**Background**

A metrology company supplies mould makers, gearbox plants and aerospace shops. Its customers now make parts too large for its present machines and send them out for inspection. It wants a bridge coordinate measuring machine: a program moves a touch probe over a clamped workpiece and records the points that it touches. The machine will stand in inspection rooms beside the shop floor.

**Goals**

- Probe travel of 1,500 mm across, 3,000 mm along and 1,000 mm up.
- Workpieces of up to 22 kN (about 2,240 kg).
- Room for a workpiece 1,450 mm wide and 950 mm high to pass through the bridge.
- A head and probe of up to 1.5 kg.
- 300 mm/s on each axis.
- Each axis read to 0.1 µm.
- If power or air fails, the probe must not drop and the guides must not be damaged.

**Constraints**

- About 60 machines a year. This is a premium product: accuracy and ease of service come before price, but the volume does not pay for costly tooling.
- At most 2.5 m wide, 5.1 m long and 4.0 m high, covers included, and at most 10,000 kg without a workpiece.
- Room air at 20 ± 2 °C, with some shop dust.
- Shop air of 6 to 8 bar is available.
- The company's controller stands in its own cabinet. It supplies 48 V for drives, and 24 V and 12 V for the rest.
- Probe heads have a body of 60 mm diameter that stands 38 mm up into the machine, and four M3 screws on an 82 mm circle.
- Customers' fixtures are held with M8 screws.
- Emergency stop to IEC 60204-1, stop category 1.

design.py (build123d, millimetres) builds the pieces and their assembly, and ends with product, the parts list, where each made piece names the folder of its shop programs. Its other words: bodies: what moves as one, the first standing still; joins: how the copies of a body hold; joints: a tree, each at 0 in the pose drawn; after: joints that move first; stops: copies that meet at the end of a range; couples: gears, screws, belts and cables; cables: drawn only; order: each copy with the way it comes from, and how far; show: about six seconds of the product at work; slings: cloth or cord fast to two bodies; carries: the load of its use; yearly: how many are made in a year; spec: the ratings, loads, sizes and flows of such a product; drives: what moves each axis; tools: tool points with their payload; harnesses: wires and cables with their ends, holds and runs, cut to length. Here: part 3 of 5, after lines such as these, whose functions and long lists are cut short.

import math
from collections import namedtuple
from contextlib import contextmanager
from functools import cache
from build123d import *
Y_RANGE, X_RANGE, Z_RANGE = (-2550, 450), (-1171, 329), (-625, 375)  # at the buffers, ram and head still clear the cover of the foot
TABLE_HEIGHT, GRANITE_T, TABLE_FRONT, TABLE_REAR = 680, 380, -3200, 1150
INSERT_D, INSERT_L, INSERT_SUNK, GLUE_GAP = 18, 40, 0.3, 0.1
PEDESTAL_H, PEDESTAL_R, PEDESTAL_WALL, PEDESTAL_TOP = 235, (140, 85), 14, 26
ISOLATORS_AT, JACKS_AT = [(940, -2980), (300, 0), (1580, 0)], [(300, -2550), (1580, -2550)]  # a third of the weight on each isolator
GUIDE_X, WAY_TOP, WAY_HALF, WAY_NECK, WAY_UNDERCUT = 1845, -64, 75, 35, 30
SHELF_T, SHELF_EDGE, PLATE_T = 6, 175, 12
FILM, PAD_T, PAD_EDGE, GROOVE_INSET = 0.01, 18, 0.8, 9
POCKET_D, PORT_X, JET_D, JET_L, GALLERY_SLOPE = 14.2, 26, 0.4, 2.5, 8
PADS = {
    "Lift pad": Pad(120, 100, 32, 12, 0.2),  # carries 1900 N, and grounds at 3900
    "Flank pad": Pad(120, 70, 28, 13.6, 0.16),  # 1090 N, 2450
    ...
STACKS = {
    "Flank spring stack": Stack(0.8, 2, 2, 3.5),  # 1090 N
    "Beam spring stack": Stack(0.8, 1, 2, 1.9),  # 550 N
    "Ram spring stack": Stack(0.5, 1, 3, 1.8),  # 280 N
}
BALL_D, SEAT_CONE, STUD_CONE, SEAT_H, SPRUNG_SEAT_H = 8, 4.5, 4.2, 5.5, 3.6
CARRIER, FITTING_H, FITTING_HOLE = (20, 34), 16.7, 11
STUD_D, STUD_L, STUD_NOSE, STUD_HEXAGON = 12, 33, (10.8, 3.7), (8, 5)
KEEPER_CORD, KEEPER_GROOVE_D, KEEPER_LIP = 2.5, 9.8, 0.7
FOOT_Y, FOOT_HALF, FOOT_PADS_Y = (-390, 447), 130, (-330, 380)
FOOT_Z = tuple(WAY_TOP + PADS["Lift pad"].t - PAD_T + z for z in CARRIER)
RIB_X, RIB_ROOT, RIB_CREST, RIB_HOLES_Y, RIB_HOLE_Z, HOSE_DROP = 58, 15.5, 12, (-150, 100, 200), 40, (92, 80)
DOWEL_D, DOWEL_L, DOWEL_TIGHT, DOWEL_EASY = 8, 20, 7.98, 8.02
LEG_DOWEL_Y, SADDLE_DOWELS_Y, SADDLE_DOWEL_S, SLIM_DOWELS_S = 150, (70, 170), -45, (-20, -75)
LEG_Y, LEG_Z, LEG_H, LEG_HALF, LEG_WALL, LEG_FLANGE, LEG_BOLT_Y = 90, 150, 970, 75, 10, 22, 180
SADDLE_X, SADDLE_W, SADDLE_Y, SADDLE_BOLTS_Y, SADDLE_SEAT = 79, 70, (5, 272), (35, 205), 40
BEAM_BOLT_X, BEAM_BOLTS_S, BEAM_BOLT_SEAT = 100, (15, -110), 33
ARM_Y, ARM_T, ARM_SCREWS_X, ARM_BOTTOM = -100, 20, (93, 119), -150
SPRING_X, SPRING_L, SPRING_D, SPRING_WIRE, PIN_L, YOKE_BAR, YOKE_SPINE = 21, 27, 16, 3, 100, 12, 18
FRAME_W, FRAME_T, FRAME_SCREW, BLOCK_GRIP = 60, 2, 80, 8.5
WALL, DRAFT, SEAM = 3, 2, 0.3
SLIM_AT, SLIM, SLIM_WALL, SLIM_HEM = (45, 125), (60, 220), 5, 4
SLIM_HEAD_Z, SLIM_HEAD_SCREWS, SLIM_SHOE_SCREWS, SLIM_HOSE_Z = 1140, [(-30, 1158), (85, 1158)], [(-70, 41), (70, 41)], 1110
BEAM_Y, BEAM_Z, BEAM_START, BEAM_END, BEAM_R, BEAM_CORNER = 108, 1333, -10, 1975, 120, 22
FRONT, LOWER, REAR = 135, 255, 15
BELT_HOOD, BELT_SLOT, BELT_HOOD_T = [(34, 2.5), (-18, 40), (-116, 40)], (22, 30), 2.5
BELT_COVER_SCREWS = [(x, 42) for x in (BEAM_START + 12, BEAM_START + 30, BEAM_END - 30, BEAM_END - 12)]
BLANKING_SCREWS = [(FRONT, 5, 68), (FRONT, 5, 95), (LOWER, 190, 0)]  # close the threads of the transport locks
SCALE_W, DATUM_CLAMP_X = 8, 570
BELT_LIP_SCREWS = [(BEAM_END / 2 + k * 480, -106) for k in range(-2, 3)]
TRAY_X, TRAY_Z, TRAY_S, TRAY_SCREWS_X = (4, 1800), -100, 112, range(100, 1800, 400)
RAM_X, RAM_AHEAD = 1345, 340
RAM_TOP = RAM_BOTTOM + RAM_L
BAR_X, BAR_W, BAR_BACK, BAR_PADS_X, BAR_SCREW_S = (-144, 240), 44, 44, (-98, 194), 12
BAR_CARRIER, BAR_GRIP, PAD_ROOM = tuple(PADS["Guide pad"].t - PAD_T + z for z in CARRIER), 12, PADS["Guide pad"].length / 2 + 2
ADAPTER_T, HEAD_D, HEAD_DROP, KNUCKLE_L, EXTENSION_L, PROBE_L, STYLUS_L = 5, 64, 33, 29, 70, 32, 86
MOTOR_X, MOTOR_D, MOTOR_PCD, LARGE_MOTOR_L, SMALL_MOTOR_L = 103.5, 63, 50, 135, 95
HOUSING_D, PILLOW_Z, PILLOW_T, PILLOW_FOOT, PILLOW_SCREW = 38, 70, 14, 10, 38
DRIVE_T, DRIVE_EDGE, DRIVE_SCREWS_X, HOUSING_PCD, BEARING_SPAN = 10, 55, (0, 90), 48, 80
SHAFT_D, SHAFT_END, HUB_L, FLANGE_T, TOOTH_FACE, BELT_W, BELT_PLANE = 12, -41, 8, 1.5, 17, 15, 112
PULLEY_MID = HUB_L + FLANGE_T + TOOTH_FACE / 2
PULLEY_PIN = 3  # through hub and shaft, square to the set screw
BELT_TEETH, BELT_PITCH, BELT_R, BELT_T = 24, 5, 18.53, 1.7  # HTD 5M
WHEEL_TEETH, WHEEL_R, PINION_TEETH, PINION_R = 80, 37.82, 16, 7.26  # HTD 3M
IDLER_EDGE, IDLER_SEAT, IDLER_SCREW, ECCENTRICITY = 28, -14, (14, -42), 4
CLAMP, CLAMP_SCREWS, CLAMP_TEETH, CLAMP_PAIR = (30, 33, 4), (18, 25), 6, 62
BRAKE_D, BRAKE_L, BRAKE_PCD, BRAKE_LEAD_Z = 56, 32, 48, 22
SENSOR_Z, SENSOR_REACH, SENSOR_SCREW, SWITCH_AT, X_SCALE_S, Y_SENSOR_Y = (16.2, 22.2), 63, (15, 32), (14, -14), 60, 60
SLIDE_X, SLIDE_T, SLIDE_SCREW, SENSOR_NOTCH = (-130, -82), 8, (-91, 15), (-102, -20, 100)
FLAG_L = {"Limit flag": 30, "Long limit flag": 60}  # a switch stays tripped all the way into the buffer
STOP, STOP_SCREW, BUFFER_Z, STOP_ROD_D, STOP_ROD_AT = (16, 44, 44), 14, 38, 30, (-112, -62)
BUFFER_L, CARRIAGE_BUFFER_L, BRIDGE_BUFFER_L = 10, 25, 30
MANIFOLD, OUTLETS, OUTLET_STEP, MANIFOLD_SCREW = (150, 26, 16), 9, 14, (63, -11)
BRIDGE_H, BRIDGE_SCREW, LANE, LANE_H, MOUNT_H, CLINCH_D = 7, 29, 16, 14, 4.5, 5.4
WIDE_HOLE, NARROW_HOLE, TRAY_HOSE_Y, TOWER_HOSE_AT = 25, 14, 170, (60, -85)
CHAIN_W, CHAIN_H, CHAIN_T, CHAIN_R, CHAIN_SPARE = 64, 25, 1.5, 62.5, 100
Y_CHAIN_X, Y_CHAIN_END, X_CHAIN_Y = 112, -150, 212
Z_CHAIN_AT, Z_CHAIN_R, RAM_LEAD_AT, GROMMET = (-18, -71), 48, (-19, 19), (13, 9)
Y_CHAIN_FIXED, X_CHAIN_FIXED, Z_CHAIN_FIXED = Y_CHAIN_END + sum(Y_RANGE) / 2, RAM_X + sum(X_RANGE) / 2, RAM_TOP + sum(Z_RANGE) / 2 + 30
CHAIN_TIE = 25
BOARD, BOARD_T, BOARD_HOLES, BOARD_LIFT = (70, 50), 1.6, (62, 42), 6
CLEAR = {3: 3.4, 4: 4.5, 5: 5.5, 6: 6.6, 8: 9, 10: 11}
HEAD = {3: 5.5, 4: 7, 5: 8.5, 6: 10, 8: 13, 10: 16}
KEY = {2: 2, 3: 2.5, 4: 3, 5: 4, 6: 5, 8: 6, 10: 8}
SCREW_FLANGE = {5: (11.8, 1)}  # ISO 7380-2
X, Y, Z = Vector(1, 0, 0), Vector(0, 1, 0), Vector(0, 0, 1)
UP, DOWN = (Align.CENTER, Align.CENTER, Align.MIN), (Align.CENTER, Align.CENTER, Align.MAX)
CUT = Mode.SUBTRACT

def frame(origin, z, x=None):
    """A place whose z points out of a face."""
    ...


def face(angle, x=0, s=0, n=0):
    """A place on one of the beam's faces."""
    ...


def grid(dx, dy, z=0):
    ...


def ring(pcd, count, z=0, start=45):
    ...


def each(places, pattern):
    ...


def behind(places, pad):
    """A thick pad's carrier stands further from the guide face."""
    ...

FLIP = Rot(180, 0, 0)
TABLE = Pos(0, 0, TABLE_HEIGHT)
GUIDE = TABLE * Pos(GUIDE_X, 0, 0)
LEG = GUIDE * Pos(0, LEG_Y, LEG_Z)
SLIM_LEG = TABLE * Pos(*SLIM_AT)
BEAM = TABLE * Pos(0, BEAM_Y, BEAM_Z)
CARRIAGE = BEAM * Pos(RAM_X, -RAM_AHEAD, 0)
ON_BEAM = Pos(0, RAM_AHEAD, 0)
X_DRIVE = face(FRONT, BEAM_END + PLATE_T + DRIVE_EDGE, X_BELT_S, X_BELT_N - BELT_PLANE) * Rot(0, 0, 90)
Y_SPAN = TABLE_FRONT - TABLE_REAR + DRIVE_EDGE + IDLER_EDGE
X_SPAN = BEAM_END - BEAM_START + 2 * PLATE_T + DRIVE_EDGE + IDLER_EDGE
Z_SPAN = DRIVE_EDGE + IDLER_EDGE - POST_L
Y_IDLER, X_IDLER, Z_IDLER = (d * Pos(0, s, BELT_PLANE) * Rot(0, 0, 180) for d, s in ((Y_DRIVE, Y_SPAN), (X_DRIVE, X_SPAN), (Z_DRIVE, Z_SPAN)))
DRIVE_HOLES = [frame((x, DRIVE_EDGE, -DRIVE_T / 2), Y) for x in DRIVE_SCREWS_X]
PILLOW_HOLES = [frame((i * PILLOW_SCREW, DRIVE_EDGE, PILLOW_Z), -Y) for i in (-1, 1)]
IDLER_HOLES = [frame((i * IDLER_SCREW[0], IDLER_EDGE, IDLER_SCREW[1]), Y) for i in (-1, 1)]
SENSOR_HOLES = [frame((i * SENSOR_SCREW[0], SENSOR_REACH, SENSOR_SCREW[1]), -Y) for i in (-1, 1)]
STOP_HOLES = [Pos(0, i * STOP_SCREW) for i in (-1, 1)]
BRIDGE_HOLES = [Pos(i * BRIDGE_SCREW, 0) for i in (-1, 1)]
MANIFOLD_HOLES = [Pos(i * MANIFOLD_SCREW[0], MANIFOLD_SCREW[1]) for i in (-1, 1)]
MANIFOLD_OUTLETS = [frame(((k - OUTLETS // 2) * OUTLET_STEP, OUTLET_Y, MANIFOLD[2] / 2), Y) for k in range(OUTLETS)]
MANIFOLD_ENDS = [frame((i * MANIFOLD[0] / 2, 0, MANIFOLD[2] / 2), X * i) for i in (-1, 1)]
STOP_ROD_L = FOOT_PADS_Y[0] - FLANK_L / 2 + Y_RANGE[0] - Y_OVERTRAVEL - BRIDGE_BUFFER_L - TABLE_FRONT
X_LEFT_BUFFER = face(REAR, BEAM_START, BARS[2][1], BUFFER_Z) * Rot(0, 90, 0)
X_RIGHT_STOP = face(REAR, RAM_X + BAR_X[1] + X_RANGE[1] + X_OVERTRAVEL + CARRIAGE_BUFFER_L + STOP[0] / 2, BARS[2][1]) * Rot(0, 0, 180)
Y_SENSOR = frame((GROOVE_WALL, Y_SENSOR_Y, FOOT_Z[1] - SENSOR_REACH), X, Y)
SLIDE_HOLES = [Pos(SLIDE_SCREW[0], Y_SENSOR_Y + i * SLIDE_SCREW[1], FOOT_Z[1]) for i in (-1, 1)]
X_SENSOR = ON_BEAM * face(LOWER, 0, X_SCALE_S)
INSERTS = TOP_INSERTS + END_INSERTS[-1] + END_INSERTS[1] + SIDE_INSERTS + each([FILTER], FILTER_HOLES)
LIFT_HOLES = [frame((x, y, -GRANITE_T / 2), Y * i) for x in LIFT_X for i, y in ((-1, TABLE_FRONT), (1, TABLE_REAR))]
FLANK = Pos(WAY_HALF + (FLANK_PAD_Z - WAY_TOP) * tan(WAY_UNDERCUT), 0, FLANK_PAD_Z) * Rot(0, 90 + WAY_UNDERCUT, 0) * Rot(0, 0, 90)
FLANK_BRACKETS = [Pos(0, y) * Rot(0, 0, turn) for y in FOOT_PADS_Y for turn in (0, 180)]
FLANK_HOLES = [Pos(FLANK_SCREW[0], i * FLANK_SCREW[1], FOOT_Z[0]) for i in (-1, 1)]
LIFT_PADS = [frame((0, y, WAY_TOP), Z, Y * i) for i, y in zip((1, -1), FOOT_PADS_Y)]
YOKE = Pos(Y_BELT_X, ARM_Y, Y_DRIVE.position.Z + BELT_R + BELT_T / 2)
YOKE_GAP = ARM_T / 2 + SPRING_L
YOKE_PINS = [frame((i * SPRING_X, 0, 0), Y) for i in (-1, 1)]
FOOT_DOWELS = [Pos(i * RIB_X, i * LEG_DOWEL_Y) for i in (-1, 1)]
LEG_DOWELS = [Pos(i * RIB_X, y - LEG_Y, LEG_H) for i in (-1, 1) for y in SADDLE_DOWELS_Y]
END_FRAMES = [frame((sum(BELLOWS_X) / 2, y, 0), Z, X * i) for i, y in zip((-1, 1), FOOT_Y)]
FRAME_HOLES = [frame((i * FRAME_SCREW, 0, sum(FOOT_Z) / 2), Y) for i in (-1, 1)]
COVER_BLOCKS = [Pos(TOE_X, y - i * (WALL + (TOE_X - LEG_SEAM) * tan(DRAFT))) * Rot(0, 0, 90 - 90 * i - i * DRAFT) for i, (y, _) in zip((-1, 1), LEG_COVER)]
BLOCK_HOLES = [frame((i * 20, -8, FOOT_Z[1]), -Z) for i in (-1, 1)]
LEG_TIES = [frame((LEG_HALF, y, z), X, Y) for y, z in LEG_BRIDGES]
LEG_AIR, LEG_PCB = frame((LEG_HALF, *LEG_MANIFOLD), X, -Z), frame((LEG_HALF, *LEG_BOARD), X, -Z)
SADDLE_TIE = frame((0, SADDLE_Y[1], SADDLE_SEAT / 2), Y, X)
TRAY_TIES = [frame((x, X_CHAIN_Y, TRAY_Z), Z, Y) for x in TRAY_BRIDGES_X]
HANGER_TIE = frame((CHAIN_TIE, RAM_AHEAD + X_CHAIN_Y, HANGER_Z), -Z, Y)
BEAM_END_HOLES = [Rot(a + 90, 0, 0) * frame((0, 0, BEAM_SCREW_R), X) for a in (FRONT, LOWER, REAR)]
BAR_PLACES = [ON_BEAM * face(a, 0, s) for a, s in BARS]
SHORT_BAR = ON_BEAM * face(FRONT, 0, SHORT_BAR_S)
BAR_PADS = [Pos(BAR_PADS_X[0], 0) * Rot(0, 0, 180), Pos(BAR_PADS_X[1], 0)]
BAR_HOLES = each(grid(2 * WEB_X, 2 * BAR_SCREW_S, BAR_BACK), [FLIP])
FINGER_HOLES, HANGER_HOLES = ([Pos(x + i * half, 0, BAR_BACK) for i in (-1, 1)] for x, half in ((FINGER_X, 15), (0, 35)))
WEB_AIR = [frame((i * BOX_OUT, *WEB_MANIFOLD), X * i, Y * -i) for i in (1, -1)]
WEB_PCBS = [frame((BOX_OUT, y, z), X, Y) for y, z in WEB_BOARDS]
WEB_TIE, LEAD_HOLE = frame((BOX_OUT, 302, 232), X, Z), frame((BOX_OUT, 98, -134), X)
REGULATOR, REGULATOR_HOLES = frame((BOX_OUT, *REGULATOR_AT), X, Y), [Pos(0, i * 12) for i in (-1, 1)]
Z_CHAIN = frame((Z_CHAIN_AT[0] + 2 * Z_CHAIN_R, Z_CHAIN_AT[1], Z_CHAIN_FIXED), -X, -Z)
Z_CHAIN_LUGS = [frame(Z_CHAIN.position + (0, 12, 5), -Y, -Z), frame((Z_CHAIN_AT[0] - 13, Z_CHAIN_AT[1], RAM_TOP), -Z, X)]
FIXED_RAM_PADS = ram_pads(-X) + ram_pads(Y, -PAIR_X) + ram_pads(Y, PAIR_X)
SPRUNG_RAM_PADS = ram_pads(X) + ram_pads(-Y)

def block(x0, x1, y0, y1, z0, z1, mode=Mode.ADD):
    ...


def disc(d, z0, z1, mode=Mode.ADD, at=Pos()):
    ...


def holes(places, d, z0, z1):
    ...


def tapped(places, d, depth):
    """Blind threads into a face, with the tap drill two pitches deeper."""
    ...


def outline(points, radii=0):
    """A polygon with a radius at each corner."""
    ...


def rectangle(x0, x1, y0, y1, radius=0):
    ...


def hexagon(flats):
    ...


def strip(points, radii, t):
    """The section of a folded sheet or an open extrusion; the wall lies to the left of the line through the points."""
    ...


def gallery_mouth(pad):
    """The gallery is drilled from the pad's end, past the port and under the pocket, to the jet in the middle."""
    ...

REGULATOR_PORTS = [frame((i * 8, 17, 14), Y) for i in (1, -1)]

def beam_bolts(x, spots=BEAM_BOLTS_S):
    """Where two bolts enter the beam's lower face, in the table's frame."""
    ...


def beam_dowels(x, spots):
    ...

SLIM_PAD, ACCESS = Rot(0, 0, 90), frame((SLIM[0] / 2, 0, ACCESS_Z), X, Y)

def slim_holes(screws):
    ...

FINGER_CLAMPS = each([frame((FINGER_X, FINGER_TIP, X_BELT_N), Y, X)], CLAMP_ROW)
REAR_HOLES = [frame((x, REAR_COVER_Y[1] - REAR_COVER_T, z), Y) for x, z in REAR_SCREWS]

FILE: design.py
def make_probe():
    with BuildPart() as probe:
        revolve(Plane.XZ * outline([(0, 5), (4, 5), (4, 0), (6.6, 0), (6.6, -16), (6, -16.5), (6.6, -17), (6.6, 3 - PROBE_L), (3, -PROBE_L), (0, -PROBE_L)]))
        disc(2, -PROBE_L, 4 - PROBE_L, CUT)  # M2 stylus thread
    return probe.part


def make_stylus():
    with BuildPart() as stylus:
        revolve(Plane.XZ * outline([(0, 3), (1, 3), (1, 0), (2, 0), (2, -45), (1, -50), (1, 2 - STYLUS_L), (0, 2 - STYLUS_L)]))
        with Locations((0, 0, 2 - STYLUS_L)):
            Sphere(2)
    return stylus.part


# ---------------------------------------------------------------- drives

MOTOR = Pos(MOTOR_X, 0)


@cache
def make_drive_plate():
    with BuildPart() as plate:
        extrude(outline([(-34, -34), (MOTOR_X + 32, -34), (MOTOR_X + 32, 25), (MOTOR_X + 2, DRIVE_EDGE), (-15, DRIVE_EDGE), (-34, 25)], 6), -DRIVE_T)
        with BuildSketch():  # the motor slides to tighten the short belt
            with Locations(MOTOR):
                SlotCenterToCenter(4, 25.2)
            with Locations(*[hole.position for hole in each([MOTOR], ring(MOTOR_PCD, 4))]):
                SlotCenterToCenter(4, CLEAR[4])
        extrude(amount=-DRIVE_T, mode=CUT)
        disc(23, -DRIVE_T, 0, CUT)
        holes(ring(HOUSING_PCD, 4), 4, -DRIVE_T, 0)
        tapped(DRIVE_HOLES, 6, 16)
    return plate.part


@cache
def make_bearing_housing():
    r, end = HOUSING_D / 2, BEARING_SPAN + 8
    with BuildPart() as housing:
        revolve(Plane.XZ * outline([(14.5, 0), (29, 0), (29, 8), (r, 8), (r, end + 2), (r - 1, end + 3), (12, end + 3), (12, end), (14, end), (14, 0.5)], [0, 0, 0, 0.5, 0, 0, 0, 0, 0, 0]))
        holes(ring(HOUSING_PCD, 4), CLEAR[4], 0, 8)
    return housing.part


@cache
def make_pillow_block():
    """Takes the long belt's pull on the housing's far end."""
    r, toe, ledge = HOUSING_D / 2 + 6, PILLOW_SCREW + 8, DRIVE_EDGE - PILLOW_FOOT
    half, radii = [(r, -r), (r, ledge), (toe, ledge), (toe, DRIVE_EDGE)], [20, 7, 1, 1]
    with BuildPart() as pillow:
        extrude(outline(half + [(-x, y) for x, y in half[::-1]], radii + radii[::-1]), PILLOW_T / 2, both=True)
        disc(HOUSING_D + 0.05, -PILLOW_T, PILLOW_T, CUT)
        holes(each([Pos(0, 0, -PILLOW_Z)], PILLOW_HOLES), CLEAR[6], 0, PILLOW_FOOT)
    return pillow.part


def sleeve(outer, inner, length, edge=0.3):
    with BuildPart() as tube:
        disc(outer, 0, length)
        if edge:
            chamfer(tube.edges().filter_by(GeomType.CIRCLE), edge)
        disc(inner, 0, length, CUT)
    return tube.part


@cache
def make_bearing_spacer():
    return sleeve(27.8, 24, BEARING_SPAN - 8)


PULLEY_Z = BELT_PLANE - PULLEY_MID


@cache
def make_drive_shaft():
    r, top = (SHAFT_D + 0.01) / 2, BELT_PLANE + 10  # 12 k6 for the 6001 bearings
    with BuildPart() as shaft:
        revolve(Plane.XZ * outline([(0, SHAFT_END), (r - 0.5, SHAFT_END), (r, SHAFT_END + 0.5), (r, 8), (8, 8), (8, BEARING_SPAN), (r, BEARING_SPAN), (r, top - 0.5), (r - 0.5, top), (0, top)]))
        for z in (SHAFT_END, PULLEY_Z):  # flats for the set screws, and holes for the pins
            block(SHAFT_D / 2 - 0.5, 8, -r, r, z, z + HUB_L, CUT)
            holes([frame((0, 0, z + HUB_L / 2), Y)], PULLEY_PIN, -8, 8)
    return shaft.part


def inner_ring(outer, bore, width):
    with BuildPart() as race:
        revolve(Plane.XZ * outline([(bore / 2, 0), (outer / 2, 0), (outer / 2, width), (bore / 2, width)], [0.4, 0, 0, 0.4]))
    return race.part


@cache
def make_shaft_bearing_inner():
    return inner_ring(17.1, SHAFT_D, 8)


@cache
def make_shaft_bearing_outer():
    return sleeve(28, 17.2, 8)


@cache
def make_idler_bearing_inner():
    return inner_ring(23.8, 20, 7)


@cache
def make_idler_bearing_outer():
    return sleeve(32, 23.9, 7)


def toothed_pulley(teeth, r, groove, depth, hub, bore):
    top = HUB_L + 2 * FLANGE_T + TOOTH_FACE
    with BuildPart() as pulley:
        with BuildSketch(Plane.XY.offset(HUB_L + FLANGE_T)):
            Circle(r)
            with PolarLocations(r, teeth):
                SlotOverall(2 * depth, groove, mode=CUT)
        extrude(amount=TOOTH_FACE)
        for z in (HUB_L, top - FLANGE_T):
            disc(2 * r + 5, z, z + FLANGE_T)
        disc(hub, 0, HUB_L)
        disc(bore, 0, top, CUT)
        holes([frame((0, 0, HUB_L / 2), X)], 4, 0, hub)
        holes([frame((0, 0, HUB_L / 2), Y)], PULLEY_PIN, -hub, hub)
    return pulley.part


@cache
def make_belt_pulley():
    return toothed_pulley(BELT_TEETH, BELT_R, 3.05, 2.16, 27, SHAFT_D)


@cache
def make_reduction_pulley():
    return toothed_pulley(WHEEL_TEETH, WHEEL_R, 1.8, 1.25, 27, SHAFT_D)


@cache
def make_motor_pulley():
    return toothed_pulley(PINION_TEETH, PINION_R, 1.8, 1.25, 19, 8)


def belt_loop(r1, r2, span, t):
    """The back and cords of a belt round two pulleys along x; its teeth are left off."""
    lean = math.asin((r1 - r2) / span)
    with BuildPart() as belt:
        with BuildSketch():
            for grow, mode in ((t, Mode.ADD), (0, CUT)):
                a, b = (Vector(x, 0) + Vector(math.sin(lean), math.cos(lean)) * (r + grow) for x, r in ((0, r1), (span, r2)))
                with BuildLine():
                    ThreePointArc(a, (-r1 - grow, 0), (a.X, -a.Y))
                    Line((a.X, -a.Y), (b.X, -b.Y))
                    ThreePointArc((b.X, -b.Y), (span + r2 + grow, 0), b)
                    Line(b, a)
                make_face(mode=mode)
        extrude(amount=BELT_W / 2, both=True)
    return belt.part


@cache
def make_reduction_belt():
    return belt_loop(WHEEL_R, PINION_R, MOTOR_X, 1.2)


def make_y_belt():
    return belt_loop(BELT_R, BELT_R, abs(Y_SPAN), BELT_T)


def make_x_belt():
    return belt_loop(BELT_R, BELT_R, abs(X_SPAN), BELT_T)


def make_z_belt():
    return belt_loop(BELT_R, BELT_R, abs(Z_SPAN), BELT_T)


@cache
def make_belt_clamp():
    with BuildPart() as plate:
        with BuildSketch():
            RectangleRounded(*CLAMP[:2], 2)
        extrude(amount=CLAMP[2])
        holes(grid(*CLAMP_SCREWS), CLEAR[3], 0, CLAMP[2])
        for k in range(CLAMP_TEETH):  # grooves for the HTD 5M teeth of one end of the belt
            extrude(Pos((k - (CLAMP_TEETH - 1) / 2) * BELT_PITCH, 0) * rectangle(-1.6, 1.6, -8.5, 8.5, 1.55), 2, mode=CUT)
    return plate.part


def motor_socket(axis):
    way = -Y if axis == "Y" else X
    return frame(way * (MOTOR_D / 2 + 9) + Z * ((SMALL_MOTOR_L if axis == "X" else LARGE_MOTOR_L) - 20), way, Z)


def motor_case(length, axis):
    with BuildPart() as case:
        disc(MOTOR_D, 0, length)
        chamfer(case.edges().filter_by(GeomType.CIRCLE), 1)
        extrude(motor_socket(axis) * rectangle(-12, 12, -8, 8, 1), -11)
        extrude(motor_socket(axis) * rectangle(-9.2, 9.2, -5, 5), -9, mode=CUT)  # Mini-Fit, 8 ways
        disc(25, -2, 0)
        disc(8.05, -2, length, CUT)
        disc(38.6, 14.9, length - 14.9, CUT)
        holes(ring(MOTOR_PCD, 4), 4, 0, 9)
        holes(ring(BRAKE_PCD, 3, length, 0), 3, -10, 0)
    return case.part


def motor_rotor(length, tail):
    with BuildPart() as rotor:
        disc(8, SHAFT_END, length + tail)
        disc(38, 15, length - 15)
        block(3.5, 4, -4, 4, SHAFT_END, SHAFT_END + HUB_L, CUT)
        holes([frame((0, 0, SHAFT_END + HUB_L / 2), Y)], PULLEY_PIN, -5, 5)
        if tail > 0:
            block(3.5, 4, -4, 4, length + 2, length + tail, CUT)
    return rotor.part


def make_y_motor():
    return motor_case(LARGE_MOTOR_L, "Y")


def make_y_rotor():
    return motor_rotor(LARGE_MOTOR_L, -1)


def make_x_motor():
    return motor_case(SMALL_MOTOR_L, "X")


def make_x_rotor():
    return motor_rotor(SMALL_MOTOR_L, -1)


def make_z_motor():
    return motor_case(LARGE_MOTOR_L, "Z")


def make_z_rotor():
    return motor_rotor(LARGE_MOTOR_L, 18)


def make_brake_body():
    with BuildPart() as brake:
        disc(BRAKE_D, 0, BRAKE_L)
        disc(17, 0, BRAKE_L, CUT)
        disc(41, 4, 9, CUT)
        holes(ring(BRAKE_PCD, 3, 0, 0), CLEAR[3], 0, BRAKE_L)
    return brake.part


def make_brake_disc():
    with BuildPart() as rotor:
        disc(40, 4, 9)
        disc(16, 2, 16)
        disc(8, 2, 16, CUT)
        block(3.5, 5, -4, 4, 2, 16)  # keys on the flat of the motor shaft
    return rotor.part


@cache
def make_idler_block():
    with BuildPart() as bracket:
        extrude(Pos(0, 0, IDLER_SEAT) * rectangle(-22, 22, -14, IDLER_EDGE, [8, 8, 1, 1]), -46)
        tapped(IDLER_HOLES + [Pos(ECCENTRICITY, 0, IDLER_SEAT)], 6, 17)
    return bracket.part


@cache
def make_idler():
    half, rim = TOOTH_FACE / 2, BELT_R + 2.5
    side = half + FLANGE_T
    with BuildPart() as wheel:
        revolve(Plane.XZ * outline([(14, -side), (rim, -side), (rim, -half), (BELT_R, -half), (BELT_R, half), (rim, half), (rim, side), (16.5, side), (15.99, side - 0.5), (15.99, -7), (14, -7)]))  # 32 N7 for two 6804 bearings
    return wheel.part


@cache
def make_eccentric():
    """The idler's axle: turned by its flats, it tightens the long belt, and its screw locks it."""
    low = IDLER_SEAT + 0.3
    with BuildPart() as axle:
        revolve(Plane.XZ * outline([(0, low), (9.5, low), (9.99, low + 0.5), (9.99, 7), (11.5, 7), (11.5, 12), (0, 12)]))
        for y in (-12.5, 9.5):
            block(-12, 12, y, y + 3, 8, 12, CUT)
        holes([Pos(ECCENTRICITY, 0)], CLEAR[6], low, 12)
    return axle.part


@cache
def make_idler_spacer():
    return sleeve(23, 20.1, -7 - IDLER_SEAT, 0)


# ---------------------------------------------------------------- stops, sensors and cable ways

BUFFER = frame((STOP[0] / 2, 0, BUFFER_Z), X)
SWITCH_HOLES = [Pos(i * SWITCH_AT[0], j * SWITCH_AT[1]) for i, j in ((1, 1), (-1, 1), (1, -1))]
# The bridge overruns by more than its two switches stand apart, so each has a track of its own beside the scale
SWITCHES = {axis: [SWITCH_HOLES[2 if axis == "Y" else 0], SWITCH_HOLES[1]] for axis in "YXZ"}
READHEAD_HOLES = [Pos(i * 9, 0, SENSOR_Z[0]) for i in (-1, 1)]


@cache
def make_stop_block():
    with BuildPart() as stop:
        Box(*STOP, align=UP)
        holes(STOP_HOLES, CLEAR[8], 0, STOP[2])
        holes([BUFFER], 6, -STOP[0], 0)
    return stop.part


@cache
def make_stop_rod():
    with BuildPart() as rod:
        disc(STOP_ROD_D, 0, STOP_ROD_L)
        tapped([FLIP, Pos(0, 0, STOP_ROD_L)], 8, 26)
    return rod.part


def rubber_buffer(d, length, stud, stud_l):
    with BuildPart() as buffer:
        disc(d, 0, length)
        disc(stud, -stud_l, 0)
    return buffer.part


@cache
def make_buffer():
    return rubber_buffer(25, BUFFER_L, 6, 15)


@cache
def make_carriage_buffer():
    return rubber_buffer(25, CARRIAGE_BUFFER_L, 6, 15)


@cache
def make_bridge_buffer():
    return rubber_buffer(40, BRIDGE_BUFFER_L, 8, 23)


@cache
def make_sensor_bracket():
    with BuildPart() as bracket:
        block(-25, 25, -23, SENSOR_REACH, *SENSOR_Z)
        block(-25, 25, SENSOR_REACH - 8, SENSOR_REACH, SENSOR_Z[0], 40)
        holes(SENSOR_HOLES, CLEAR[4], 0, 8)
        holes(READHEAD_HOLES, CLEAR[3], 0, 6)
        holes(SWITCH_HOLES, 8, *SENSOR_Z)  # M8 x 1
    return bracket.part


@cache
def make_readhead():
    with BuildPart() as head:
        extrude(Pos(0, 0, 1.2) * rectangle(-18, 18, -7, 7, 1.5), SENSOR_Z[0] - 1.2)
        holes(READHEAD_HOLES, 3, -8, 0)
    return head.part


@cache
def make_limit_switch():
    with BuildPart() as switch:
        disc(8, 2.5, 30)
    return switch.part


def limit_flag(length):
    with BuildPart() as flag:
        extrude(rectangle(-length / 2, length / 2, -4.5, 4.5, 1), 1.5)
    return flag.part

@cache
def make_limit_flag():
    return limit_flag(FLAG_L["Limit flag"])


@cache
def make_long_limit_flag():
    return limit_flag(FLAG_L["Long limit flag"])


def tape_scale(travel, spare):
    with BuildPart() as tape:
        Box(travel[1] - travel[0] + spare, SCALE_W, 0.4, align=UP)
    return tape.part


def make_y_scale():
    return tape_scale(Y_RANGE, 140)


def make_x_scale():
    with BuildPart() as tape:
        add(tape_scale(X_RANGE, 90))
        with BuildSketch(Pos(DATUM_CLAMP_X - RAM_X - sum(X_RANGE) / 2, 0)):  # the datum clamp holds the tape by its edges and leaves the graduation bare
            RectangleRounded(20, 16, 2)
            Rectangle(20, SCALE_W, mode=CUT)
        extrude(amount=0.7)
    return tape.part


def make_z_scale():
    return tape_scale(Z_RANGE, 70)


@cache
def make_thermistor():
    with BuildPart() as sensor:
        Box(16, 8, 6, align=UP)
    return sensor.part


@cache
def make_axis_board():
    with BuildPart() as board:
        Box(*BOARD, BOARD_T, align=UP)
        holes(grid(*BOARD_HOLES), 3.2, 0, BOARD_T)
    return board.part


@cache
def make_panel_socket():
    with BuildPart() as socket:
        disc(16, -PLATE_T - 2, 0)
        extrude(hexagon(20), 4)
        disc(17, 4, 18)
        disc(13, 8, 18, CUT)
    return socket.part


def make_stop_button():
    with BuildPart() as button:
        revolve(Plane.XZ * outline([(0, -WALL), (11, -WALL), (11, 0), (15, 0), (15, 10), (11, 12), (11, 18), (20, 18), (20, 31), (0, 33)], [0] * 8 + [6, 0]))
        extrude(rectangle(-1.6, 1.6, 0, 13.8, 1.5), -WALL)
    return button.part


def make_stop_contacts():
    with BuildPart() as contacts:
        disc(30, -12, -WALL)
        block(-15, 15, -20, 20, -48, -12)
    return contacts.part


@cache
def make_tie_bridge():
    with BuildPart() as bridge:
        extrude(rectangle(-BRIDGE_SCREW - 5, BRIDGE_SCREW + 5, -4.5, 4.5, 2), BRIDGE_H)
        block(5 - BRIDGE_SCREW, BRIDGE_SCREW - 5, -5, 5, 0, BRIDGE_H - 3, CUT)
        holes(BRIDGE_HOLES, CLEAR[4], 0, BRIDGE_H)
    return bridge.part


@cache
def make_tie_mount():
    with BuildPart() as mount:
        extrude(rectangle(-9.5, 9.5, -9.5, 9.5, 2), 1.5)
        block(-4, 4, -4, 4, 0, MOUNT_H)
        block(-4, 4, -2, 2, 1.5, MOUNT_H - 1.2, CUT)
    return mount.part


def make_cable_grommet():
    with BuildPart() as grommet:
        disc(GROMMET[0], 0, PLATE_T)
        disc(GROMMET[0] + 4, PLATE_T, PLATE_T + 2)
        disc(GROMMET[1], 0, PLATE_T + 2, CUT)
    return grommet.part


def bushing(d):
    """Lines a hole that hoses or cables pass; its ribs are left off."""
    with BuildPart() as bush:
        disc(d, -PLATE_T, 0)
        disc(d + 3, 0, 1.5)
        disc(d - 2, -PLATE_T, 1.5, CUT)
    return bush.part


@cache
def make_wide_bushing():
    return bushing(WIDE_HOLE)


@cache
def make_narrow_bushing():
    return bushing(NARROW_HOLE)


@cache
def make_clinch_nut():
    with BuildPart() as nut:
        disc(7.9, 0, 2)
        disc(CLINCH_D, -1.4, 0)
        disc(4, -1.4, 2, CUT)
    return nut.part


def energy_chain(travel, moving, r, height, width, pitch):
    """The fixed end lies at x = 0, the moving end 2 r above it at x = moving, and the bend toward +x."""
    bend = (moving + (travel[1] - travel[0]) / 2 + CHAIN_SPARE * r / CHAIN_R) / 2
    t = CHAIN_T

    def band(half):
        line = [(0, -half), (bend + r + half, -half), (bend + r + half, 2 * r + half), (moving, 2 * r + half)]
        return Plane.XZ * strip(line, [r + half - 0.01] * 2, 2 * half)

    with BuildPart() as chain:
        extrude(band(height / 2), width / 2, both=True)
        extrude(band(height / 2 - t), width / 2 - t, both=True, mode=CUT)
        gaps = [(x, 0, z) for start, z in ((0, 0), (moving, 2 * r)) for x in range(int(start) + pitch, int(bend) - pitch // 2, pitch)]
        with Locations(*gaps):  # openings between the links' cross bars
            Box(0.6 * pitch, width - 2 * t, height + 2, mode=CUT)
    return chain.part


def lying_chain(travel, moving):
    """Each end bracket has a tongue that lies under a strain relief bridge and shares its screws."""
    with BuildPart() as chain:
        add(energy_chain(travel, moving, CHAIN_R, CHAIN_H, CHAIN_W, 50))
        for x, z in ((0, -CHAIN_H / 2), (moving, 2 * CHAIN_R + CHAIN_H / 2 - CHAIN_T)):
            extrude(Pos(x, 0, z) * rectangle(-CHAIN_TIE - 6, 1, -BRIDGE_SCREW - 5, BRIDGE_SCREW + 5), CHAIN_T)
            holes(each([Pos(x - CHAIN_TIE, 0, z) * Rot(0, 0, 90)], BRIDGE_HOLES), CLEAR[4], 0, CHAIN_T)
    return chain.part


def make_y_chain():
    return lying_chain(Y_RANGE, Y_CHAIN_FIXED - Y_CHAIN_END)


def make_x_chain():
    return lying_chain(X_RANGE, X_CHAIN_FIXED - RAM_X)


def make_z_chain():
    with BuildPart() as chain:
        add(energy_chain(Z_RANGE, Z_CHAIN_FIXED - RAM_TOP, Z_CHAIN_R, 15, 24, 30))
        for lug in each([Z_CHAIN.inverse()], Z_CHAIN_LUGS):
            extrude(lug * rectangle(-5, 6, -6, 6), CHAIN_T)
            holes([lug], CLEAR[4], 0, CHAIN_T)
    return chain.part


# ---------------------------------------------------------------- fasteners

@cache
def make_cap_screw(d, length):
    with BuildPart() as screw:
        disc(d, -length, 0)
        disc(HEAD[d], 0, d)
        extrude(Pos(0, 0, d) * hexagon(KEY[d]), -0.55 * d, mode=CUT)
    return screw.part


@cache
def make_button_screw(d, length):
    with BuildPart() as screw:
        revolve(Plane.XZ * outline([(0, -length), (d / 2, -length), (d / 2, 0), (0.95 * d, 0), (0.95 * d, 0.1 * d), (0.65 * d, 0.55 * d), (0, 0.55 * d)], [0] * 5 + [0.4 * d, 0]))
        extrude(Pos(0, 0, 0.55 * d) * hexagon(KEY[d - 1]), -0.35 * d, mode=CUT)
    return screw.part


@cache
def make_flanged_screw(d, length):
    flange_d, flange_t = SCREW_FLANGE[d]
    with BuildPart() as screw:
        add(make_button_screw(d, length))
        disc(flange_d, 0, flange_t)
    return screw.part


@cache
def make_countersunk_screw():
    with BuildPart() as screw:
        revolve(Plane.XZ * outline([(0, -16), (2.5, -16), (2.5, -3.1), (5.6, 0), (0, 0)]))
        extrude(hexagon(3), -2, mode=CUT)
    return screw.part


@cache
def make_set_screw(d, length):
    with BuildPart() as screw:
        disc(d, -length, 0)
        chamfer(screw.edges().sort_by(Axis.Z)[0], 0.15 * d)
        extrude(hexagon(d / 2), -2, mode=CUT)
    return screw.part


@cache
def make_thin_nut(d, flats):
    with BuildPart() as nut:
        extrude(hexagon(flats), d / 2)
        disc(d, 0, d, CUT)
    return nut.part


@cache
def make_standoff(d, length):
    with BuildPart() as pillar:
        extrude(hexagon({3: 5.5, 5: 8}[d]), length)
        disc(d, -d - 3, 0)
        disc(d, max(length - 12, 0.8), length, CUT)
    return pillar.part


def make_panel_spacer():
    return sleeve(10, 5.3, 5, 0)


@cache
def make_spring_pin(d, length):
    """As fitted; its slot is left off."""
    return sleeve(d + 0.02, 0.6 * d, length)


# ---------------------------------------------------------------- places, bodies, joins and order of assembly

PLACES, BODIES, JOINS, ORDER, JOINTS, COUPLES, CORDS = {}, {"table": []}, [], [], [], [], []
BENCHES = [ORDER]
PORTS = {}


def xyz(vector):
    return [round(c, 4) + 0.0 for c in Vector(vector)]


def toward(place, way=Z):
    return (place * Pos(way)).position - place.position


def where(copy):
    piece, number = copy.rsplit("-", 1)
    return PLACES[piece][int(number) - 1]


def new(piece, body, place):
    PLACES.setdefault(piece, []).append(place)
    BODIES.setdefault(body, []).append(f"{piece}-{len(PLACES[piece])}")
    return BODIES[body][-1]


def step(copies, way=Z, travel=60, **how):
    BENCHES[-1].append({"put": copies, **(how or {"from": xyz(way), "travel": travel})} if BENCHES[-1] else {"put": copies})


def put(piece, body, places, way=Z, travel=60, join=None, **how):
    """Fits copies of a piece, each from a way in its own frame, and gives their names."""
    many, ways = isinstance(places, list), {}
    copies = [new(piece, body, place) for place in (places if many else [places])]
    for copy in copies:
        ways.setdefault(tuple(xyz(toward(where(copy), way))), []).append(copy)
        if join:
            JOINS.append([copy, *join])
    for direction, together in ways.items():
        step(together, direction, travel, **how)
    return copies if many else copies[0]


def screws(d, length, body, base, pattern, grip, kind="Cap", run=10):
    return put(f"{kind} screw M{d}x{length}", body, each([base], each(pattern, [Pos(0, 0, grip)])), travel=length + run)


@contextmanager
def group(name, way=Z, travel=100, **how):
    """What is built on the bench and then fitted as one."""
    BENCHES.append([])
    yield
    ORDER.append({"group": name, "steps": BENCHES.pop()})
    step(["@" + name], way, travel, **how)


def air_bearing(name, pad, body, at, springs=None, **how):
    """The stud is backed off 1.5 while the guide goes in, then set with the air on, and locked."""
    size, sole = PADS[pad], at * Pos(0, 0, FILM)
    floor = sole * Pos(0, 0, size.t - size.pocket)
    cup = floor * Pos(0, 0, STACKS[springs].height + SPRUNG_SEAT_H if springs else SEAT_H)
    ball = cup * Pos(0, 0, BALL_D / math.sqrt(2) - SEAT_CONE)
    stud = ball * Pos(0, 0, BALL_D / math.sqrt(2) - STUD_CONE)
    put("Bearing stud", body, stud, travel=22)
    put("Stud nut", body, behind([at], pad)[0] * Pos(0, 0, CARRIER[1]), travel=14)
    put("Keeper ring", body, stud * Pos(0, 0, (KEEPER_LIP + STUD_NOSE[1]) / 2), -Z, 10, **how)
    with group(name, toward(at, -Z), 40, **how):
        shoe = put(pad, body, sole)
        put("Set screw M5x5", body, sole * gallery_mouth(size), travel=10)  # plugs the gallery, with thread sealant
        if springs:
            put(springs, body, floor)
            put("Sprung seat", body, cup)
        else:
            put("Ball seat", body, cup, join=(shoe, "press"))
        put("Pivot ball", body, ball)
        PORTS[name] = put("Hose fitting", body, sole * Pos(PORT_X, 0, size.t))


def locating_pin(into, body, pair, k):
    """The first of a pair is a round dowel; the second is a diamond pin, with its lands square to the line between the two."""
    at = frame(pair[k].position, toward(pair[k]), pair[1].position - pair[0].position)
    put(("Dowel", "Diamond pin")[k], body, at * Pos(0, 0, -DOWEL_L / 2), travel=DOWEL_L, join=(into, "press"))


def dowels(into, body, places):
    for pair in zip(places[::2], places[1::2]):
        for k in (0, 1):
            locating_pin(into, body, pair, k)


def ball_bearing(kind, inner, outer, at, way=Z):
    rings = [new(f"{kind} bearing inner", inner, at), new(f"{kind} bearing outer", outer, at)]
    step(rings, toward(at, way), 70)
    return rings


def pulley(piece, body, at, bore, screw_length):
    """The set screw bears on a flat and goes in with thread locker; the pin, in a hole drilled through hub and shaft together, takes the torque."""
    wheel = put(piece, body, at, Z if piece == "Belt pulley" else -Z)
    put(f"Set screw M4x{screw_length}", body, at * frame((bore / 2 - 0.5 + screw_length, 0, HUB_L / 2), X), travel=12)
    pin = put(f"Spring pin {PULLEY_PIN}x{2 * bore}", body, at * frame((0, -bore, HUB_L / 2), Y), travel=2 * bore + 10, join=(wheel, "press"))
    JOINS.append([pin, BODIES[body][0], "press"])  # a body's first piece is its shaft
    return wheel


def hinge(name, on, at):
    JOINTS.append({"name": name, "type": "hinge", "on": on, "moves": name, "at": xyz(at.position), "axis": xyz(toward(at))})


def drive_unit(axis, on, at):
    """Motor, 5 : 1 belt stage and pulley shaft on one plate."""
    shaft, rotor, low = f"{axis} shaft", f"{axis} rotor", Pos(0, 0, SHAFT_END)
    with group(f"{axis} drive", toward(at, -Y), 60):
        put("Drive plate", on, at)
        with group(f"{axis} spindle", toward(at)):
            spindle = put("Drive shaft", shaft, at)
            JOINS.append([ball_bearing("Shaft", shaft, on, at, -Z)[0], spindle, "press"])
            put("Bearing spacer", on, at * Pos(0, 0, 8), travel=130)
            JOINS.append([ball_bearing("Shaft", shaft, on, at * Pos(0, 0, BEARING_SPAN))[0], spindle, "press"])
            put("Bearing housing", on, at, travel=130)
        screws(4, 16, on, at, ring(HOUSING_PCD, 4), 8)
        put("Pillow block", on, at * Pos(0, 0, PILLOW_Z), travel=70)
        step([new(f"{axis} motor", on, at * MOTOR), new(f"{axis} rotor", rotor, at * MOTOR)], toward(at))
        screws(4, 16, on, at * MOTOR * FLIP, ring(MOTOR_PCD, 4), DRIVE_T)
        if axis == "Z":
            tail = at * MOTOR * Pos(0, 0, LARGE_MOTOR_L)
            step([new("Brake body", on, tail), new("Brake disc", rotor, tail)], toward(at))
            screws(3, 40, on, tail, ring(BRAKE_PCD, 3, 0, 0), BRAKE_L)
        pulley("Belt pulley", shaft, at * Pos(0, 0, PULLEY_Z), SHAFT_D, 8)
        wheels = [pulley("Motor pulley", rotor, at * MOTOR * low, 8, 6), pulley("Reduction pulley", shaft, at * low, SHAFT_D, 8)]
        belt = put("Reduction belt", on, at * low * Pos(0, 0, PULLEY_MID), in_place="wound")  # slipped over the pulleys with the motor slid in
    hinge(shaft, on, at)
    hinge(rotor, on, at * MOTOR)
    COUPLES.append({"follows": rotor, "drive": shaft, "between": wheels, "belt": belt})
    screws(6, 25, on, at, DRIVE_HOLES, PLATE_T)
    screws(6, 20, on, at, PILLOW_HOLES, PILLOW_FOOT)


def idler_unit(axis, on, at):
    body = f"{axis} idler"
    with group(f"{axis} return", toward(at, -Y), 60):
        put("Idler block", on, at)
        put("Idler spacer", on, at * Pos(0, 0, IDLER_SEAT))
        with group(f"{axis} idler wheel", toward(at)):
            wheel = put("Idler", body, at)
            for z in (-7, 0):
                JOINS.append([ball_bearing("Idler", on, body, at * Pos(0, 0, z))[1], wheel, "press"])
        put("Eccentric", on, at)
        screws(6, 40, on, at, [Pos(ECCENTRICITY, 0)], 12)
    hinge(body, on, at)
    screws(6, 25, on, at, IDLER_HOLES, PLATE_T)


def long_belt(axis, on, moves, drive, span, clamps, ratio):
    """The belt round pulley and idler, and for each of its ends a grooved clamp inside the loop."""
    shaft, number = f"{axis} shaft", len(PLACES["Belt pulley"])
    belt = put(f"{axis} belt", on, drive * Pos(0, 0, BELT_PLANE) * Rot(0, 0, math.copysign(90, span)), in_place="wound")
    put("Belt clamp", moves, each(clamps, [Pos(0, 0, BELT_T)]), travel=10)
    screws(3, 12, moves, Pos(), each(clamps, grid(*CLAMP_SCREWS)), BELT_T + CLAMP[2])
    way, pitch_r = xyz(toward(drive, Y * -math.copysign(1, span))), BELT_TEETH * BELT_PITCH / math.tau
    stations = [(moves, (drive.inverse() * clamps[0]).position.Y), (on, math.copysign(10, span)), (shaft, 0)]
    CORDS.append({"d": 0.6, "finish": "steel", "through": [[body, xyz((drive * Pos(-pitch_r, y, BELT_PLANE)).position), way] for body, y in stations]})
    COUPLES.insert(0, {"follows": shaft, "drive": axis, "ratio": ratio, "cable": True})
    COUPLES.append({"follows": f"{axis} idler", "drive": shaft, "between": [f"Idler-{number}", f"Belt pulley-{number}"], "belt": belt})


def sensor_unit(axis, body, at):
    with group(f"{axis} sensors", toward(at, -Y), 40):
        put("Sensor bracket", body, at)
        PORTS[f"{axis} readhead"] = put("Readhead", body, at, -Z)
        screws(3, 12, body, at, READHEAD_HOLES, SENSOR_Z[1] - SENSOR_Z[0])
        PORTS[f"{axis} limits"] = put("Limit switch", body, each([at], SWITCHES[axis]))
        put("Switch nut", body, each([at * Pos(0, 0, SENSOR_Z[1])], SWITCHES[axis]))
    screws(4, 16, body, at, SENSOR_HOLES, 8)


def scale_and_flags(axis, body, on, at, travel):
    put(f"{axis} scale", body, at * Pos(sum(travel) / 2, 0), travel=20, join=(on, "glue"))
    flag = "Long limit flag" if axis == "Y" else "Limit flag"
    put(flag, body, [at * switch * Pos(end + i * FLAG_L[flag] / 2, 0) for i, end, switch in zip((-1, 1), travel, SWITCHES[axis][::-1])], travel=20, join=(on, "glue"))


def end_stop(name, body, at, buffer="Buffer"):
    with group(name, toward(at), 30):
        put("Stop block", body, at)
        PORTS[name] = put(buffer, body, at * BUFFER)
    screws(8, 55, body, at, STOP_HOLES, STOP[2])


def stop_rod(name, y, way):
    at = GUIDE * frame((STOP_ROD_AT[0], y, STOP_ROD_AT[1]), way)
    put("Stop rod", "table", at)
    screws(8, 30, "table", at, [FLIP], PLATE_T)
    PORTS[name] = put("Bridge buffer", "table", at * Pos(0, 0, STOP_ROD_L))


def tie_bridges(name, body, base, places, chain=False):
    places = places[:-1] + [places[-1] * Pos(0, 0, CHAIN_T * chain)]
    PORTS[name] = put("Tie bridge", body, each([base], places), travel=20)
    screws(4, 12, body, base, each(places[:-1], BRIDGE_HOLES), BRIDGE_H)
    screws(4, 14 if chain else 12, body, base, each(places[-1:], BRIDGE_HOLES), BRIDGE_H)


def clinch_nuts(sheet, body, base, pattern):
    put("Clinch nut", body, each([base], each(pattern, [Pos(0, 0, -WALL) * FLIP])), travel=8, join=(sheet, "press"))  # the sheet flows into a knurl and an undercut that are left off


def manifold(name, body, at, used=OUTLETS, through=False):
    with group(name, toward(at)):
        put("Manifold", body, at)
        outlets, ends = each([at], MANIFOLD_OUTLETS), each([at], MANIFOLD_ENDS)
        PORTS[name] = put("Hose fitting", body, outlets[:used])
        put("Outlet plug", body, outlets[used:])
        PORTS[name + " ends"] = put("Main fitting", body, ends[:1 + through])
        put("End plug", body, ends[1 + through:])
    screws(4, 25, body, at, MANIFOLD_HOLES, MANIFOLD[2])


def axis_board(axis, body, at):
    put("Standoff M3x6", body, each([at], grid(*BOARD_HOLES)), travel=20)
    PORTS[f"{axis} board"] = put("Axis board", body, at * Pos(0, 0, BOARD_LIFT))
    screws(3, 6, body, at, grid(*BOARD_HOLES), BOARD_LIFT + BOARD_T, "Button")


def standoffs(length, body, base, pattern, travel=20):
    put(f"Standoff M5x{length}", body, each([base], each(pattern, [Pos(0, 0, -length)])), travel=travel)


DEGREES_PER_MM = 360 / (BELT_TEETH * BELT_PITCH)
UNDERSIDE = TABLE_HEIGHT - GRANITE_T


def fit_table():
    put("Pedestal", "table", [Pos(*at) for at in ISOLATORS_AT + JACKS_AT])
    mounts = []
    for k, at in enumerate(ISOLATORS_AT + JACKS_AT):
        with group(f"support {k + 1}"):
            mounts.append(put("Isolator" if at in ISOLATORS_AT else "Safety jack", "table", Pos(*at, UNDERSIDE)))
            put("Levelling nut", "table", Pos(*at, PEDESTAL_H), -Z)
    granite = put("Granite", "table", TABLE, travel=100)
    JOINS.extend([granite, mount, "rests"] for mount in mounts)  # in use the two jacks are backed off 2 mm
    put("Table insert", "table", each([TABLE], each(INSERTS, [Pos(0, 0, -INSERT_SUNK)])), travel=30, join=(granite, "glue"))
    put("Lifting plug", "table", each([TABLE], LIFT_HOLES), join=(granite, "press"))  # held by ribs that are left off
    scale_and_flags("Y", "table", granite, GUIDE * Y_SENSOR, Y_RANGE)
    PORTS["Y thermistor"] = put("Thermistor", "table", GUIDE * frame((WAY_NECK, sum(Y_RANGE) / 2 - 40, -260), X, Y), join=(granite, "glue"))


def fit_foot():
    sole, pins = FOOT_Z[1] - FOOT_Z[0], each([GUIDE * YOKE], YOKE_PINS)
    with group("foot", -Y, FOOT_Y[1] + FRAME_W - TABLE_FRONT):
        dowels(put("Foot", "bridge", GUIDE), "bridge", each([LEG], FOOT_DOWELS))
        put("Cover block", "bridge", each([GUIDE], COVER_BLOCKS))
        screws(5, 20, "bridge", GUIDE, each(COVER_BLOCKS, BLOCK_HOLES), BLOCK_GRIP)
        for end, at in zip(("front", "rear"), LIFT_PADS):
            air_bearing(f"{end} lift pad", "Lift pad", "bridge", GUIDE * at)
        for name, at in zip(("front outer", "front inner", "rear outer", "rear inner"), FLANK_BRACKETS):
            with group(f"{name} bracket", -Z):
                put("Flank bracket", "bridge", GUIDE * at)
                turn = 0 if name in ("front outer", "rear inner") else 180
                # the fixed pads, whose studs square the bridge, are those behind the side cover
                air_bearing(f"{name} pad", "Flank pad", "bridge", GUIDE * at * FLANK * Rot(0, 0, turn), "inner" in name and "Flank spring stack")
        screws(8, 30, "bridge", GUIDE, each(FLANK_BRACKETS, FLANK_HOLES), sole)
        with group("belt coupling", -Z):
            put("Drive arm", "bridge", GUIDE * Pos(0, ARM_Y))
            yoke = put("Yoke", "bridge", GUIDE * YOKE)
            put("Coupling spring", "bridge", each(pins, [Pos(0, 0, z) for z in (-YOKE_GAP, ARM_T / 2)]), path=[[0, 0, 40]])
            put("Coupling pin", "bridge", each(pins, [Pos(0, 0, -PIN_L / 2)]), travel=140, join=(yoke, "press"))
            put("Chain plate", "bridge", GUIDE * Pos(0, 0, ARM_BOTTOM), -Z)
            screws(6, 16, "bridge", GUIDE, [frame((x, ARM_Y, ARM_BOTTOM), -Z) for x in ARM_SCREWS_X], 6)
        screws(8, 30, "bridge", GUIDE, [Pos(x, ARM_Y, FOOT_Z[0]) for x in ARM_SCREWS_X], sole)
        PORTS["over the sole"] = mount("Foot-1", GUIDE, (0, -60, FOOT_Z[1]), Z, -Y, 8, True)
        put("Bellows frame", "bridge", each([GUIDE], END_FRAMES), Y)
        screws(5, 10, "bridge", GUIDE, each(END_FRAMES, FRAME_HOLES), FRAME_T, "Button")
    with group("sensor slide", Z, 120):
        put("Sensor slide", "bridge", GUIDE)
        sensor_unit("Y", "bridge", GUIDE * Y_SENSOR)
    screws(5, 20, "bridge", GUIDE, SLIDE_HOLES, SLIDE_T)


def fit_leg():
    with group("leg"):
        dowels(put("Leg core", "bridge", LEG), "bridge", each([LEG], LEG_DOWELS))
        tie_bridges("leg ties", "bridge", LEG, LEG_TIES)
        manifold("leg manifold", "bridge", LEG * LEG_AIR, 7, True)
        axis_board("Y", "bridge", LEG * LEG_PCB)
        beam_pins = [TABLE * beam_dowels(GUIDE_X + side * SADDLE_X, [SADDLE_DOWEL_S])[0] for side in SADDLES]
        for k, (piece, side) in enumerate((("Inner saddle", -1), ("Outer saddle", 1))):
            locating_pin(put(piece, "bridge", SADDLES[side]), "bridge", beam_pins, k)
            screws(8, 55, "bridge", SADDLES[side], [Pos(side * (RIB_X - SADDLE_X), y) for y in SADDLE_BOLTS_Y], SADDLE_SEAT)
        tie_bridges("saddle ties", "bridge", SADDLES[1], [SADDLE_TIE])
    screws(10, 40, "bridge", LEG, grid(2 * RIB_X, 2 * LEG_BOLT_Y), LEG_FLANGE)


SADDLES = {side: GUIDE * Pos(side * SADDLE_X, 0, LEG_Z + LEG_H) for side in (-1, 1)}


def fit_carriage():
    with group("carriage", -X, RAM_X + 300):
        put("Carriage body", "carriage", CARRIAGE)
        names = [f"ram {side} {tier} pad" for side in ("left", "rear left", "rear right", "right", "front") for tier in ("lower", "upper")]
        for k, (name, at) in enumerate(zip(names, FIXED_RAM_PADS + SPRUNG_RAM_PADS)):
            way_in = [xyz(toward(at, Z * -24)), xyz(toward(at, X * -100))]
            air_bearing(name, "Ram pad", "carriage", CARRIAGE * at, k >= len(FIXED_RAM_PADS) and "Ram spring stack", path=way_in)
        for name, at in zip(("short", "front", "lower", "rear"), each([CARRIAGE], [SHORT_BAR] + BAR_PLACES)):
            with group(f"{name} bar", path=[xyz(((CARRIAGE * ON_BEAM).position - at.position) * 0.7), [-400, 0, 0]]):
                put("Short pad bar" if name == "short" else "Pad bar", "carriage", at)
                springs = name == "lower" and "Beam spring stack"
                air_bearing(f"{name} bar right pad", "Guide pad", "carriage", at if name == "short" else at * BAR_PADS[1], springs)
                if name == "front":
                    put("Belt finger", "carriage", at)
                    screws(5, 16, "carriage", at, FINGER_HOLES, 6)
                if name == "lower":
                    sensor_unit("X", "carriage", CARRIAGE * X_SENSOR)
                    PORTS["under the bar"] = mount("Pad bar-2", at, (-20, 0, BAR_BACK), Z, Y, 8)
            screws(6, 25, "carriage", at, BAR_HOLES, BAR_GRIP, run=25)
            if name != "short":
                air_bearing(f"{name} bar left pad", "Guide pad", "carriage", at * BAR_PADS[0], springs)
        manifold("right manifold", "carriage", CARRIAGE * WEB_AIR[0], through=True)
        manifold("left manifold", "carriage", CARRIAGE * WEB_AIR[1])
        for axis, at in zip("XZ", WEB_PCBS):
            axis_board(axis, "carriage", CARRIAGE * at)
        tie_bridges("web ties", "carriage", CARRIAGE, [WEB_TIE])
        with group("balance regulator", X):
            put("Balance regulator", "carriage", CARRIAGE * REGULATOR)
            PORTS["regulator"] = put("Hose fitting", "carriage", each([CARRIAGE * REGULATOR], REGULATOR_PORTS))
        screws(4, 35, "carriage", CARRIAGE * REGULATOR, REGULATOR_HOLES, 28)


def fit_beam():
    with group("beam", toward(face(LOWER), -Z), 200):
        beam = put("Beam", "bridge", BEAM)
        scale_and_flags("X", "bridge", beam, CARRIAGE * X_SENSOR, X_RANGE)
        PORTS["X thermistor"] = put("Thermistor", "bridge", BEAM * face(LOWER, GUIDE_X, 30) * Rot(0, 0, 90), join=(beam, "glue"))
        put("Belt lip", "bridge", BEAM * face(FRONT))
        screws(4, 10, "bridge", BEAM * face(FRONT), [Pos(*at) for at in BELT_LIP_SCREWS], BELT_HOOD_T, "Button")
        fit_carriage()
        screws(4, 10, "bridge", BEAM, [face(*at) for at in BLANKING_SCREWS], 0, "Button")
        with group("right end", X):
            put("Beam end plate", "bridge", BEAM * Pos(BEAM_END + PLATE_T / 2, 0))
            drive_unit("X", "bridge", BEAM * X_DRIVE)
        screws(6, 25, "bridge", BEAM * Pos(BEAM_END, 0), BEAM_END_HOLES, PLATE_T)
        long_belt("X", "bridge", "carriage", BEAM * X_DRIVE, X_SPAN, each([CARRIAGE * BAR_PLACES[0]], FINGER_CLAMPS), DEGREES_PER_MM)
        put("Belt cover", "bridge", BEAM * face(FRONT), -X, BEAM_END + 100)
        screws(4, 10, "bridge", BEAM * face(FRONT), [Pos(*at) for at in BELT_COVER_SCREWS], BELT_HOOD_T, "Button")
        with group("left end", path=[xyz(toward(face(FRONT), Z * -30)), [-100, 0, 0]]):
            put("Beam end plate", "bridge", BEAM * Pos(BEAM_START - PLATE_T / 2, 0))
            idler_unit("X", "bridge", BEAM * X_IDLER)
        screws(6, 25, "bridge", BEAM * Pos(BEAM_START, 0), each(BEAM_END_HOLES, [FLIP]), PLATE_T)
        PORTS["X left stop"] = put("Carriage buffer", "bridge", BEAM * X_LEFT_BUFFER)
        end_stop("X right stop", "bridge", BEAM * X_RIGHT_STOP, "Carriage buffer")
        with group("leg head", toward(face(LOWER))):
            dowels(put("Leg head", "bridge", SLIM_LEG * Pos(0, 0, SLIM_HEAD_Z)), "bridge", each([TABLE], beam_dowels(SLIM_AT[0], SLIM_DOWELS_S)))
        screws(8, 45, "bridge", TABLE, beam_bolts(SLIM_AT[0]), BEAM_BOLT_SEAT)
        with group("slim leg", -Z, 150):
            leg = put("Slim leg", "bridge", SLIM_LEG)
            put("Narrow bushing", "bridge", SLIM_LEG * frame((0, SLIM[1] / 2, SLIM_HOSE_Z), Y), join=(leg, "press"))
            with group("shoe", -Z):
                put("Leg shoe", "bridge", SLIM_LEG)
                air_bearing("slim leg pad", "Leg pad", "bridge", SLIM_LEG * SLIM_PAD)
            screws(6, 16, "bridge", SLIM_LEG, slim_holes(SLIM_SHOE_SCREWS), SLIM_WALL, "Button")
            put("Access plug", "bridge", SLIM_LEG * ACCESS, join=(leg, "snap"))
        screws(6, 16, "bridge", SLIM_LEG, slim_holes(SLIM_HEAD_SCREWS), SLIM_WALL, "Button")
    screws(8, 45, "bridge", TABLE, beam_bolts(GUIDE_X - BEAM_BOLT_X) + beam_bolts(GUIDE_X + BEAM_BOLT_X), BEAM_BOLT_SEAT, run=200)
    with group("chain tray", Y, 200):
        tray = put("Chain tray", "bridge", BEAM)
        clinch_nuts(tray, "bridge", BEAM, each(TRAY_TIES, BRIDGE_HOLES))
        put("Narrow bushing", "bridge", BEAM * Pos(SLIM_AT[0], TRAY_HOSE_Y, TRAY_Z), travel=14, join=(tray, "press"))
    screws(5, 10, "bridge", BEAM, [face(REAR, x, TRAY_S) for x in TRAY_SCREWS_X], WALL, "Button")
    put("X chain", "bridge", BEAM * frame((X_CHAIN_FIXED, X_CHAIN_Y, TRAY_Z + CHAIN_H / 2), Z, -X), travel=300)
    tie_bridges("tray ties", "bridge", BEAM, TRAY_TIES, True)
    with group("chain hanger", Y, 200):
        clinch_nuts(put("Chain hanger", "carriage", CARRIAGE), "carriage", CARRIAGE, each([HANGER_TIE], BRIDGE_HOLES) + REAR_HOLES)
    screws(5, 12, "carriage", CARRIAGE * BAR_PLACES[2], HANGER_HOLES, 3)
    tie_bridges("hanger ties", "carriage", CARRIAGE, [HANGER_TIE], True)
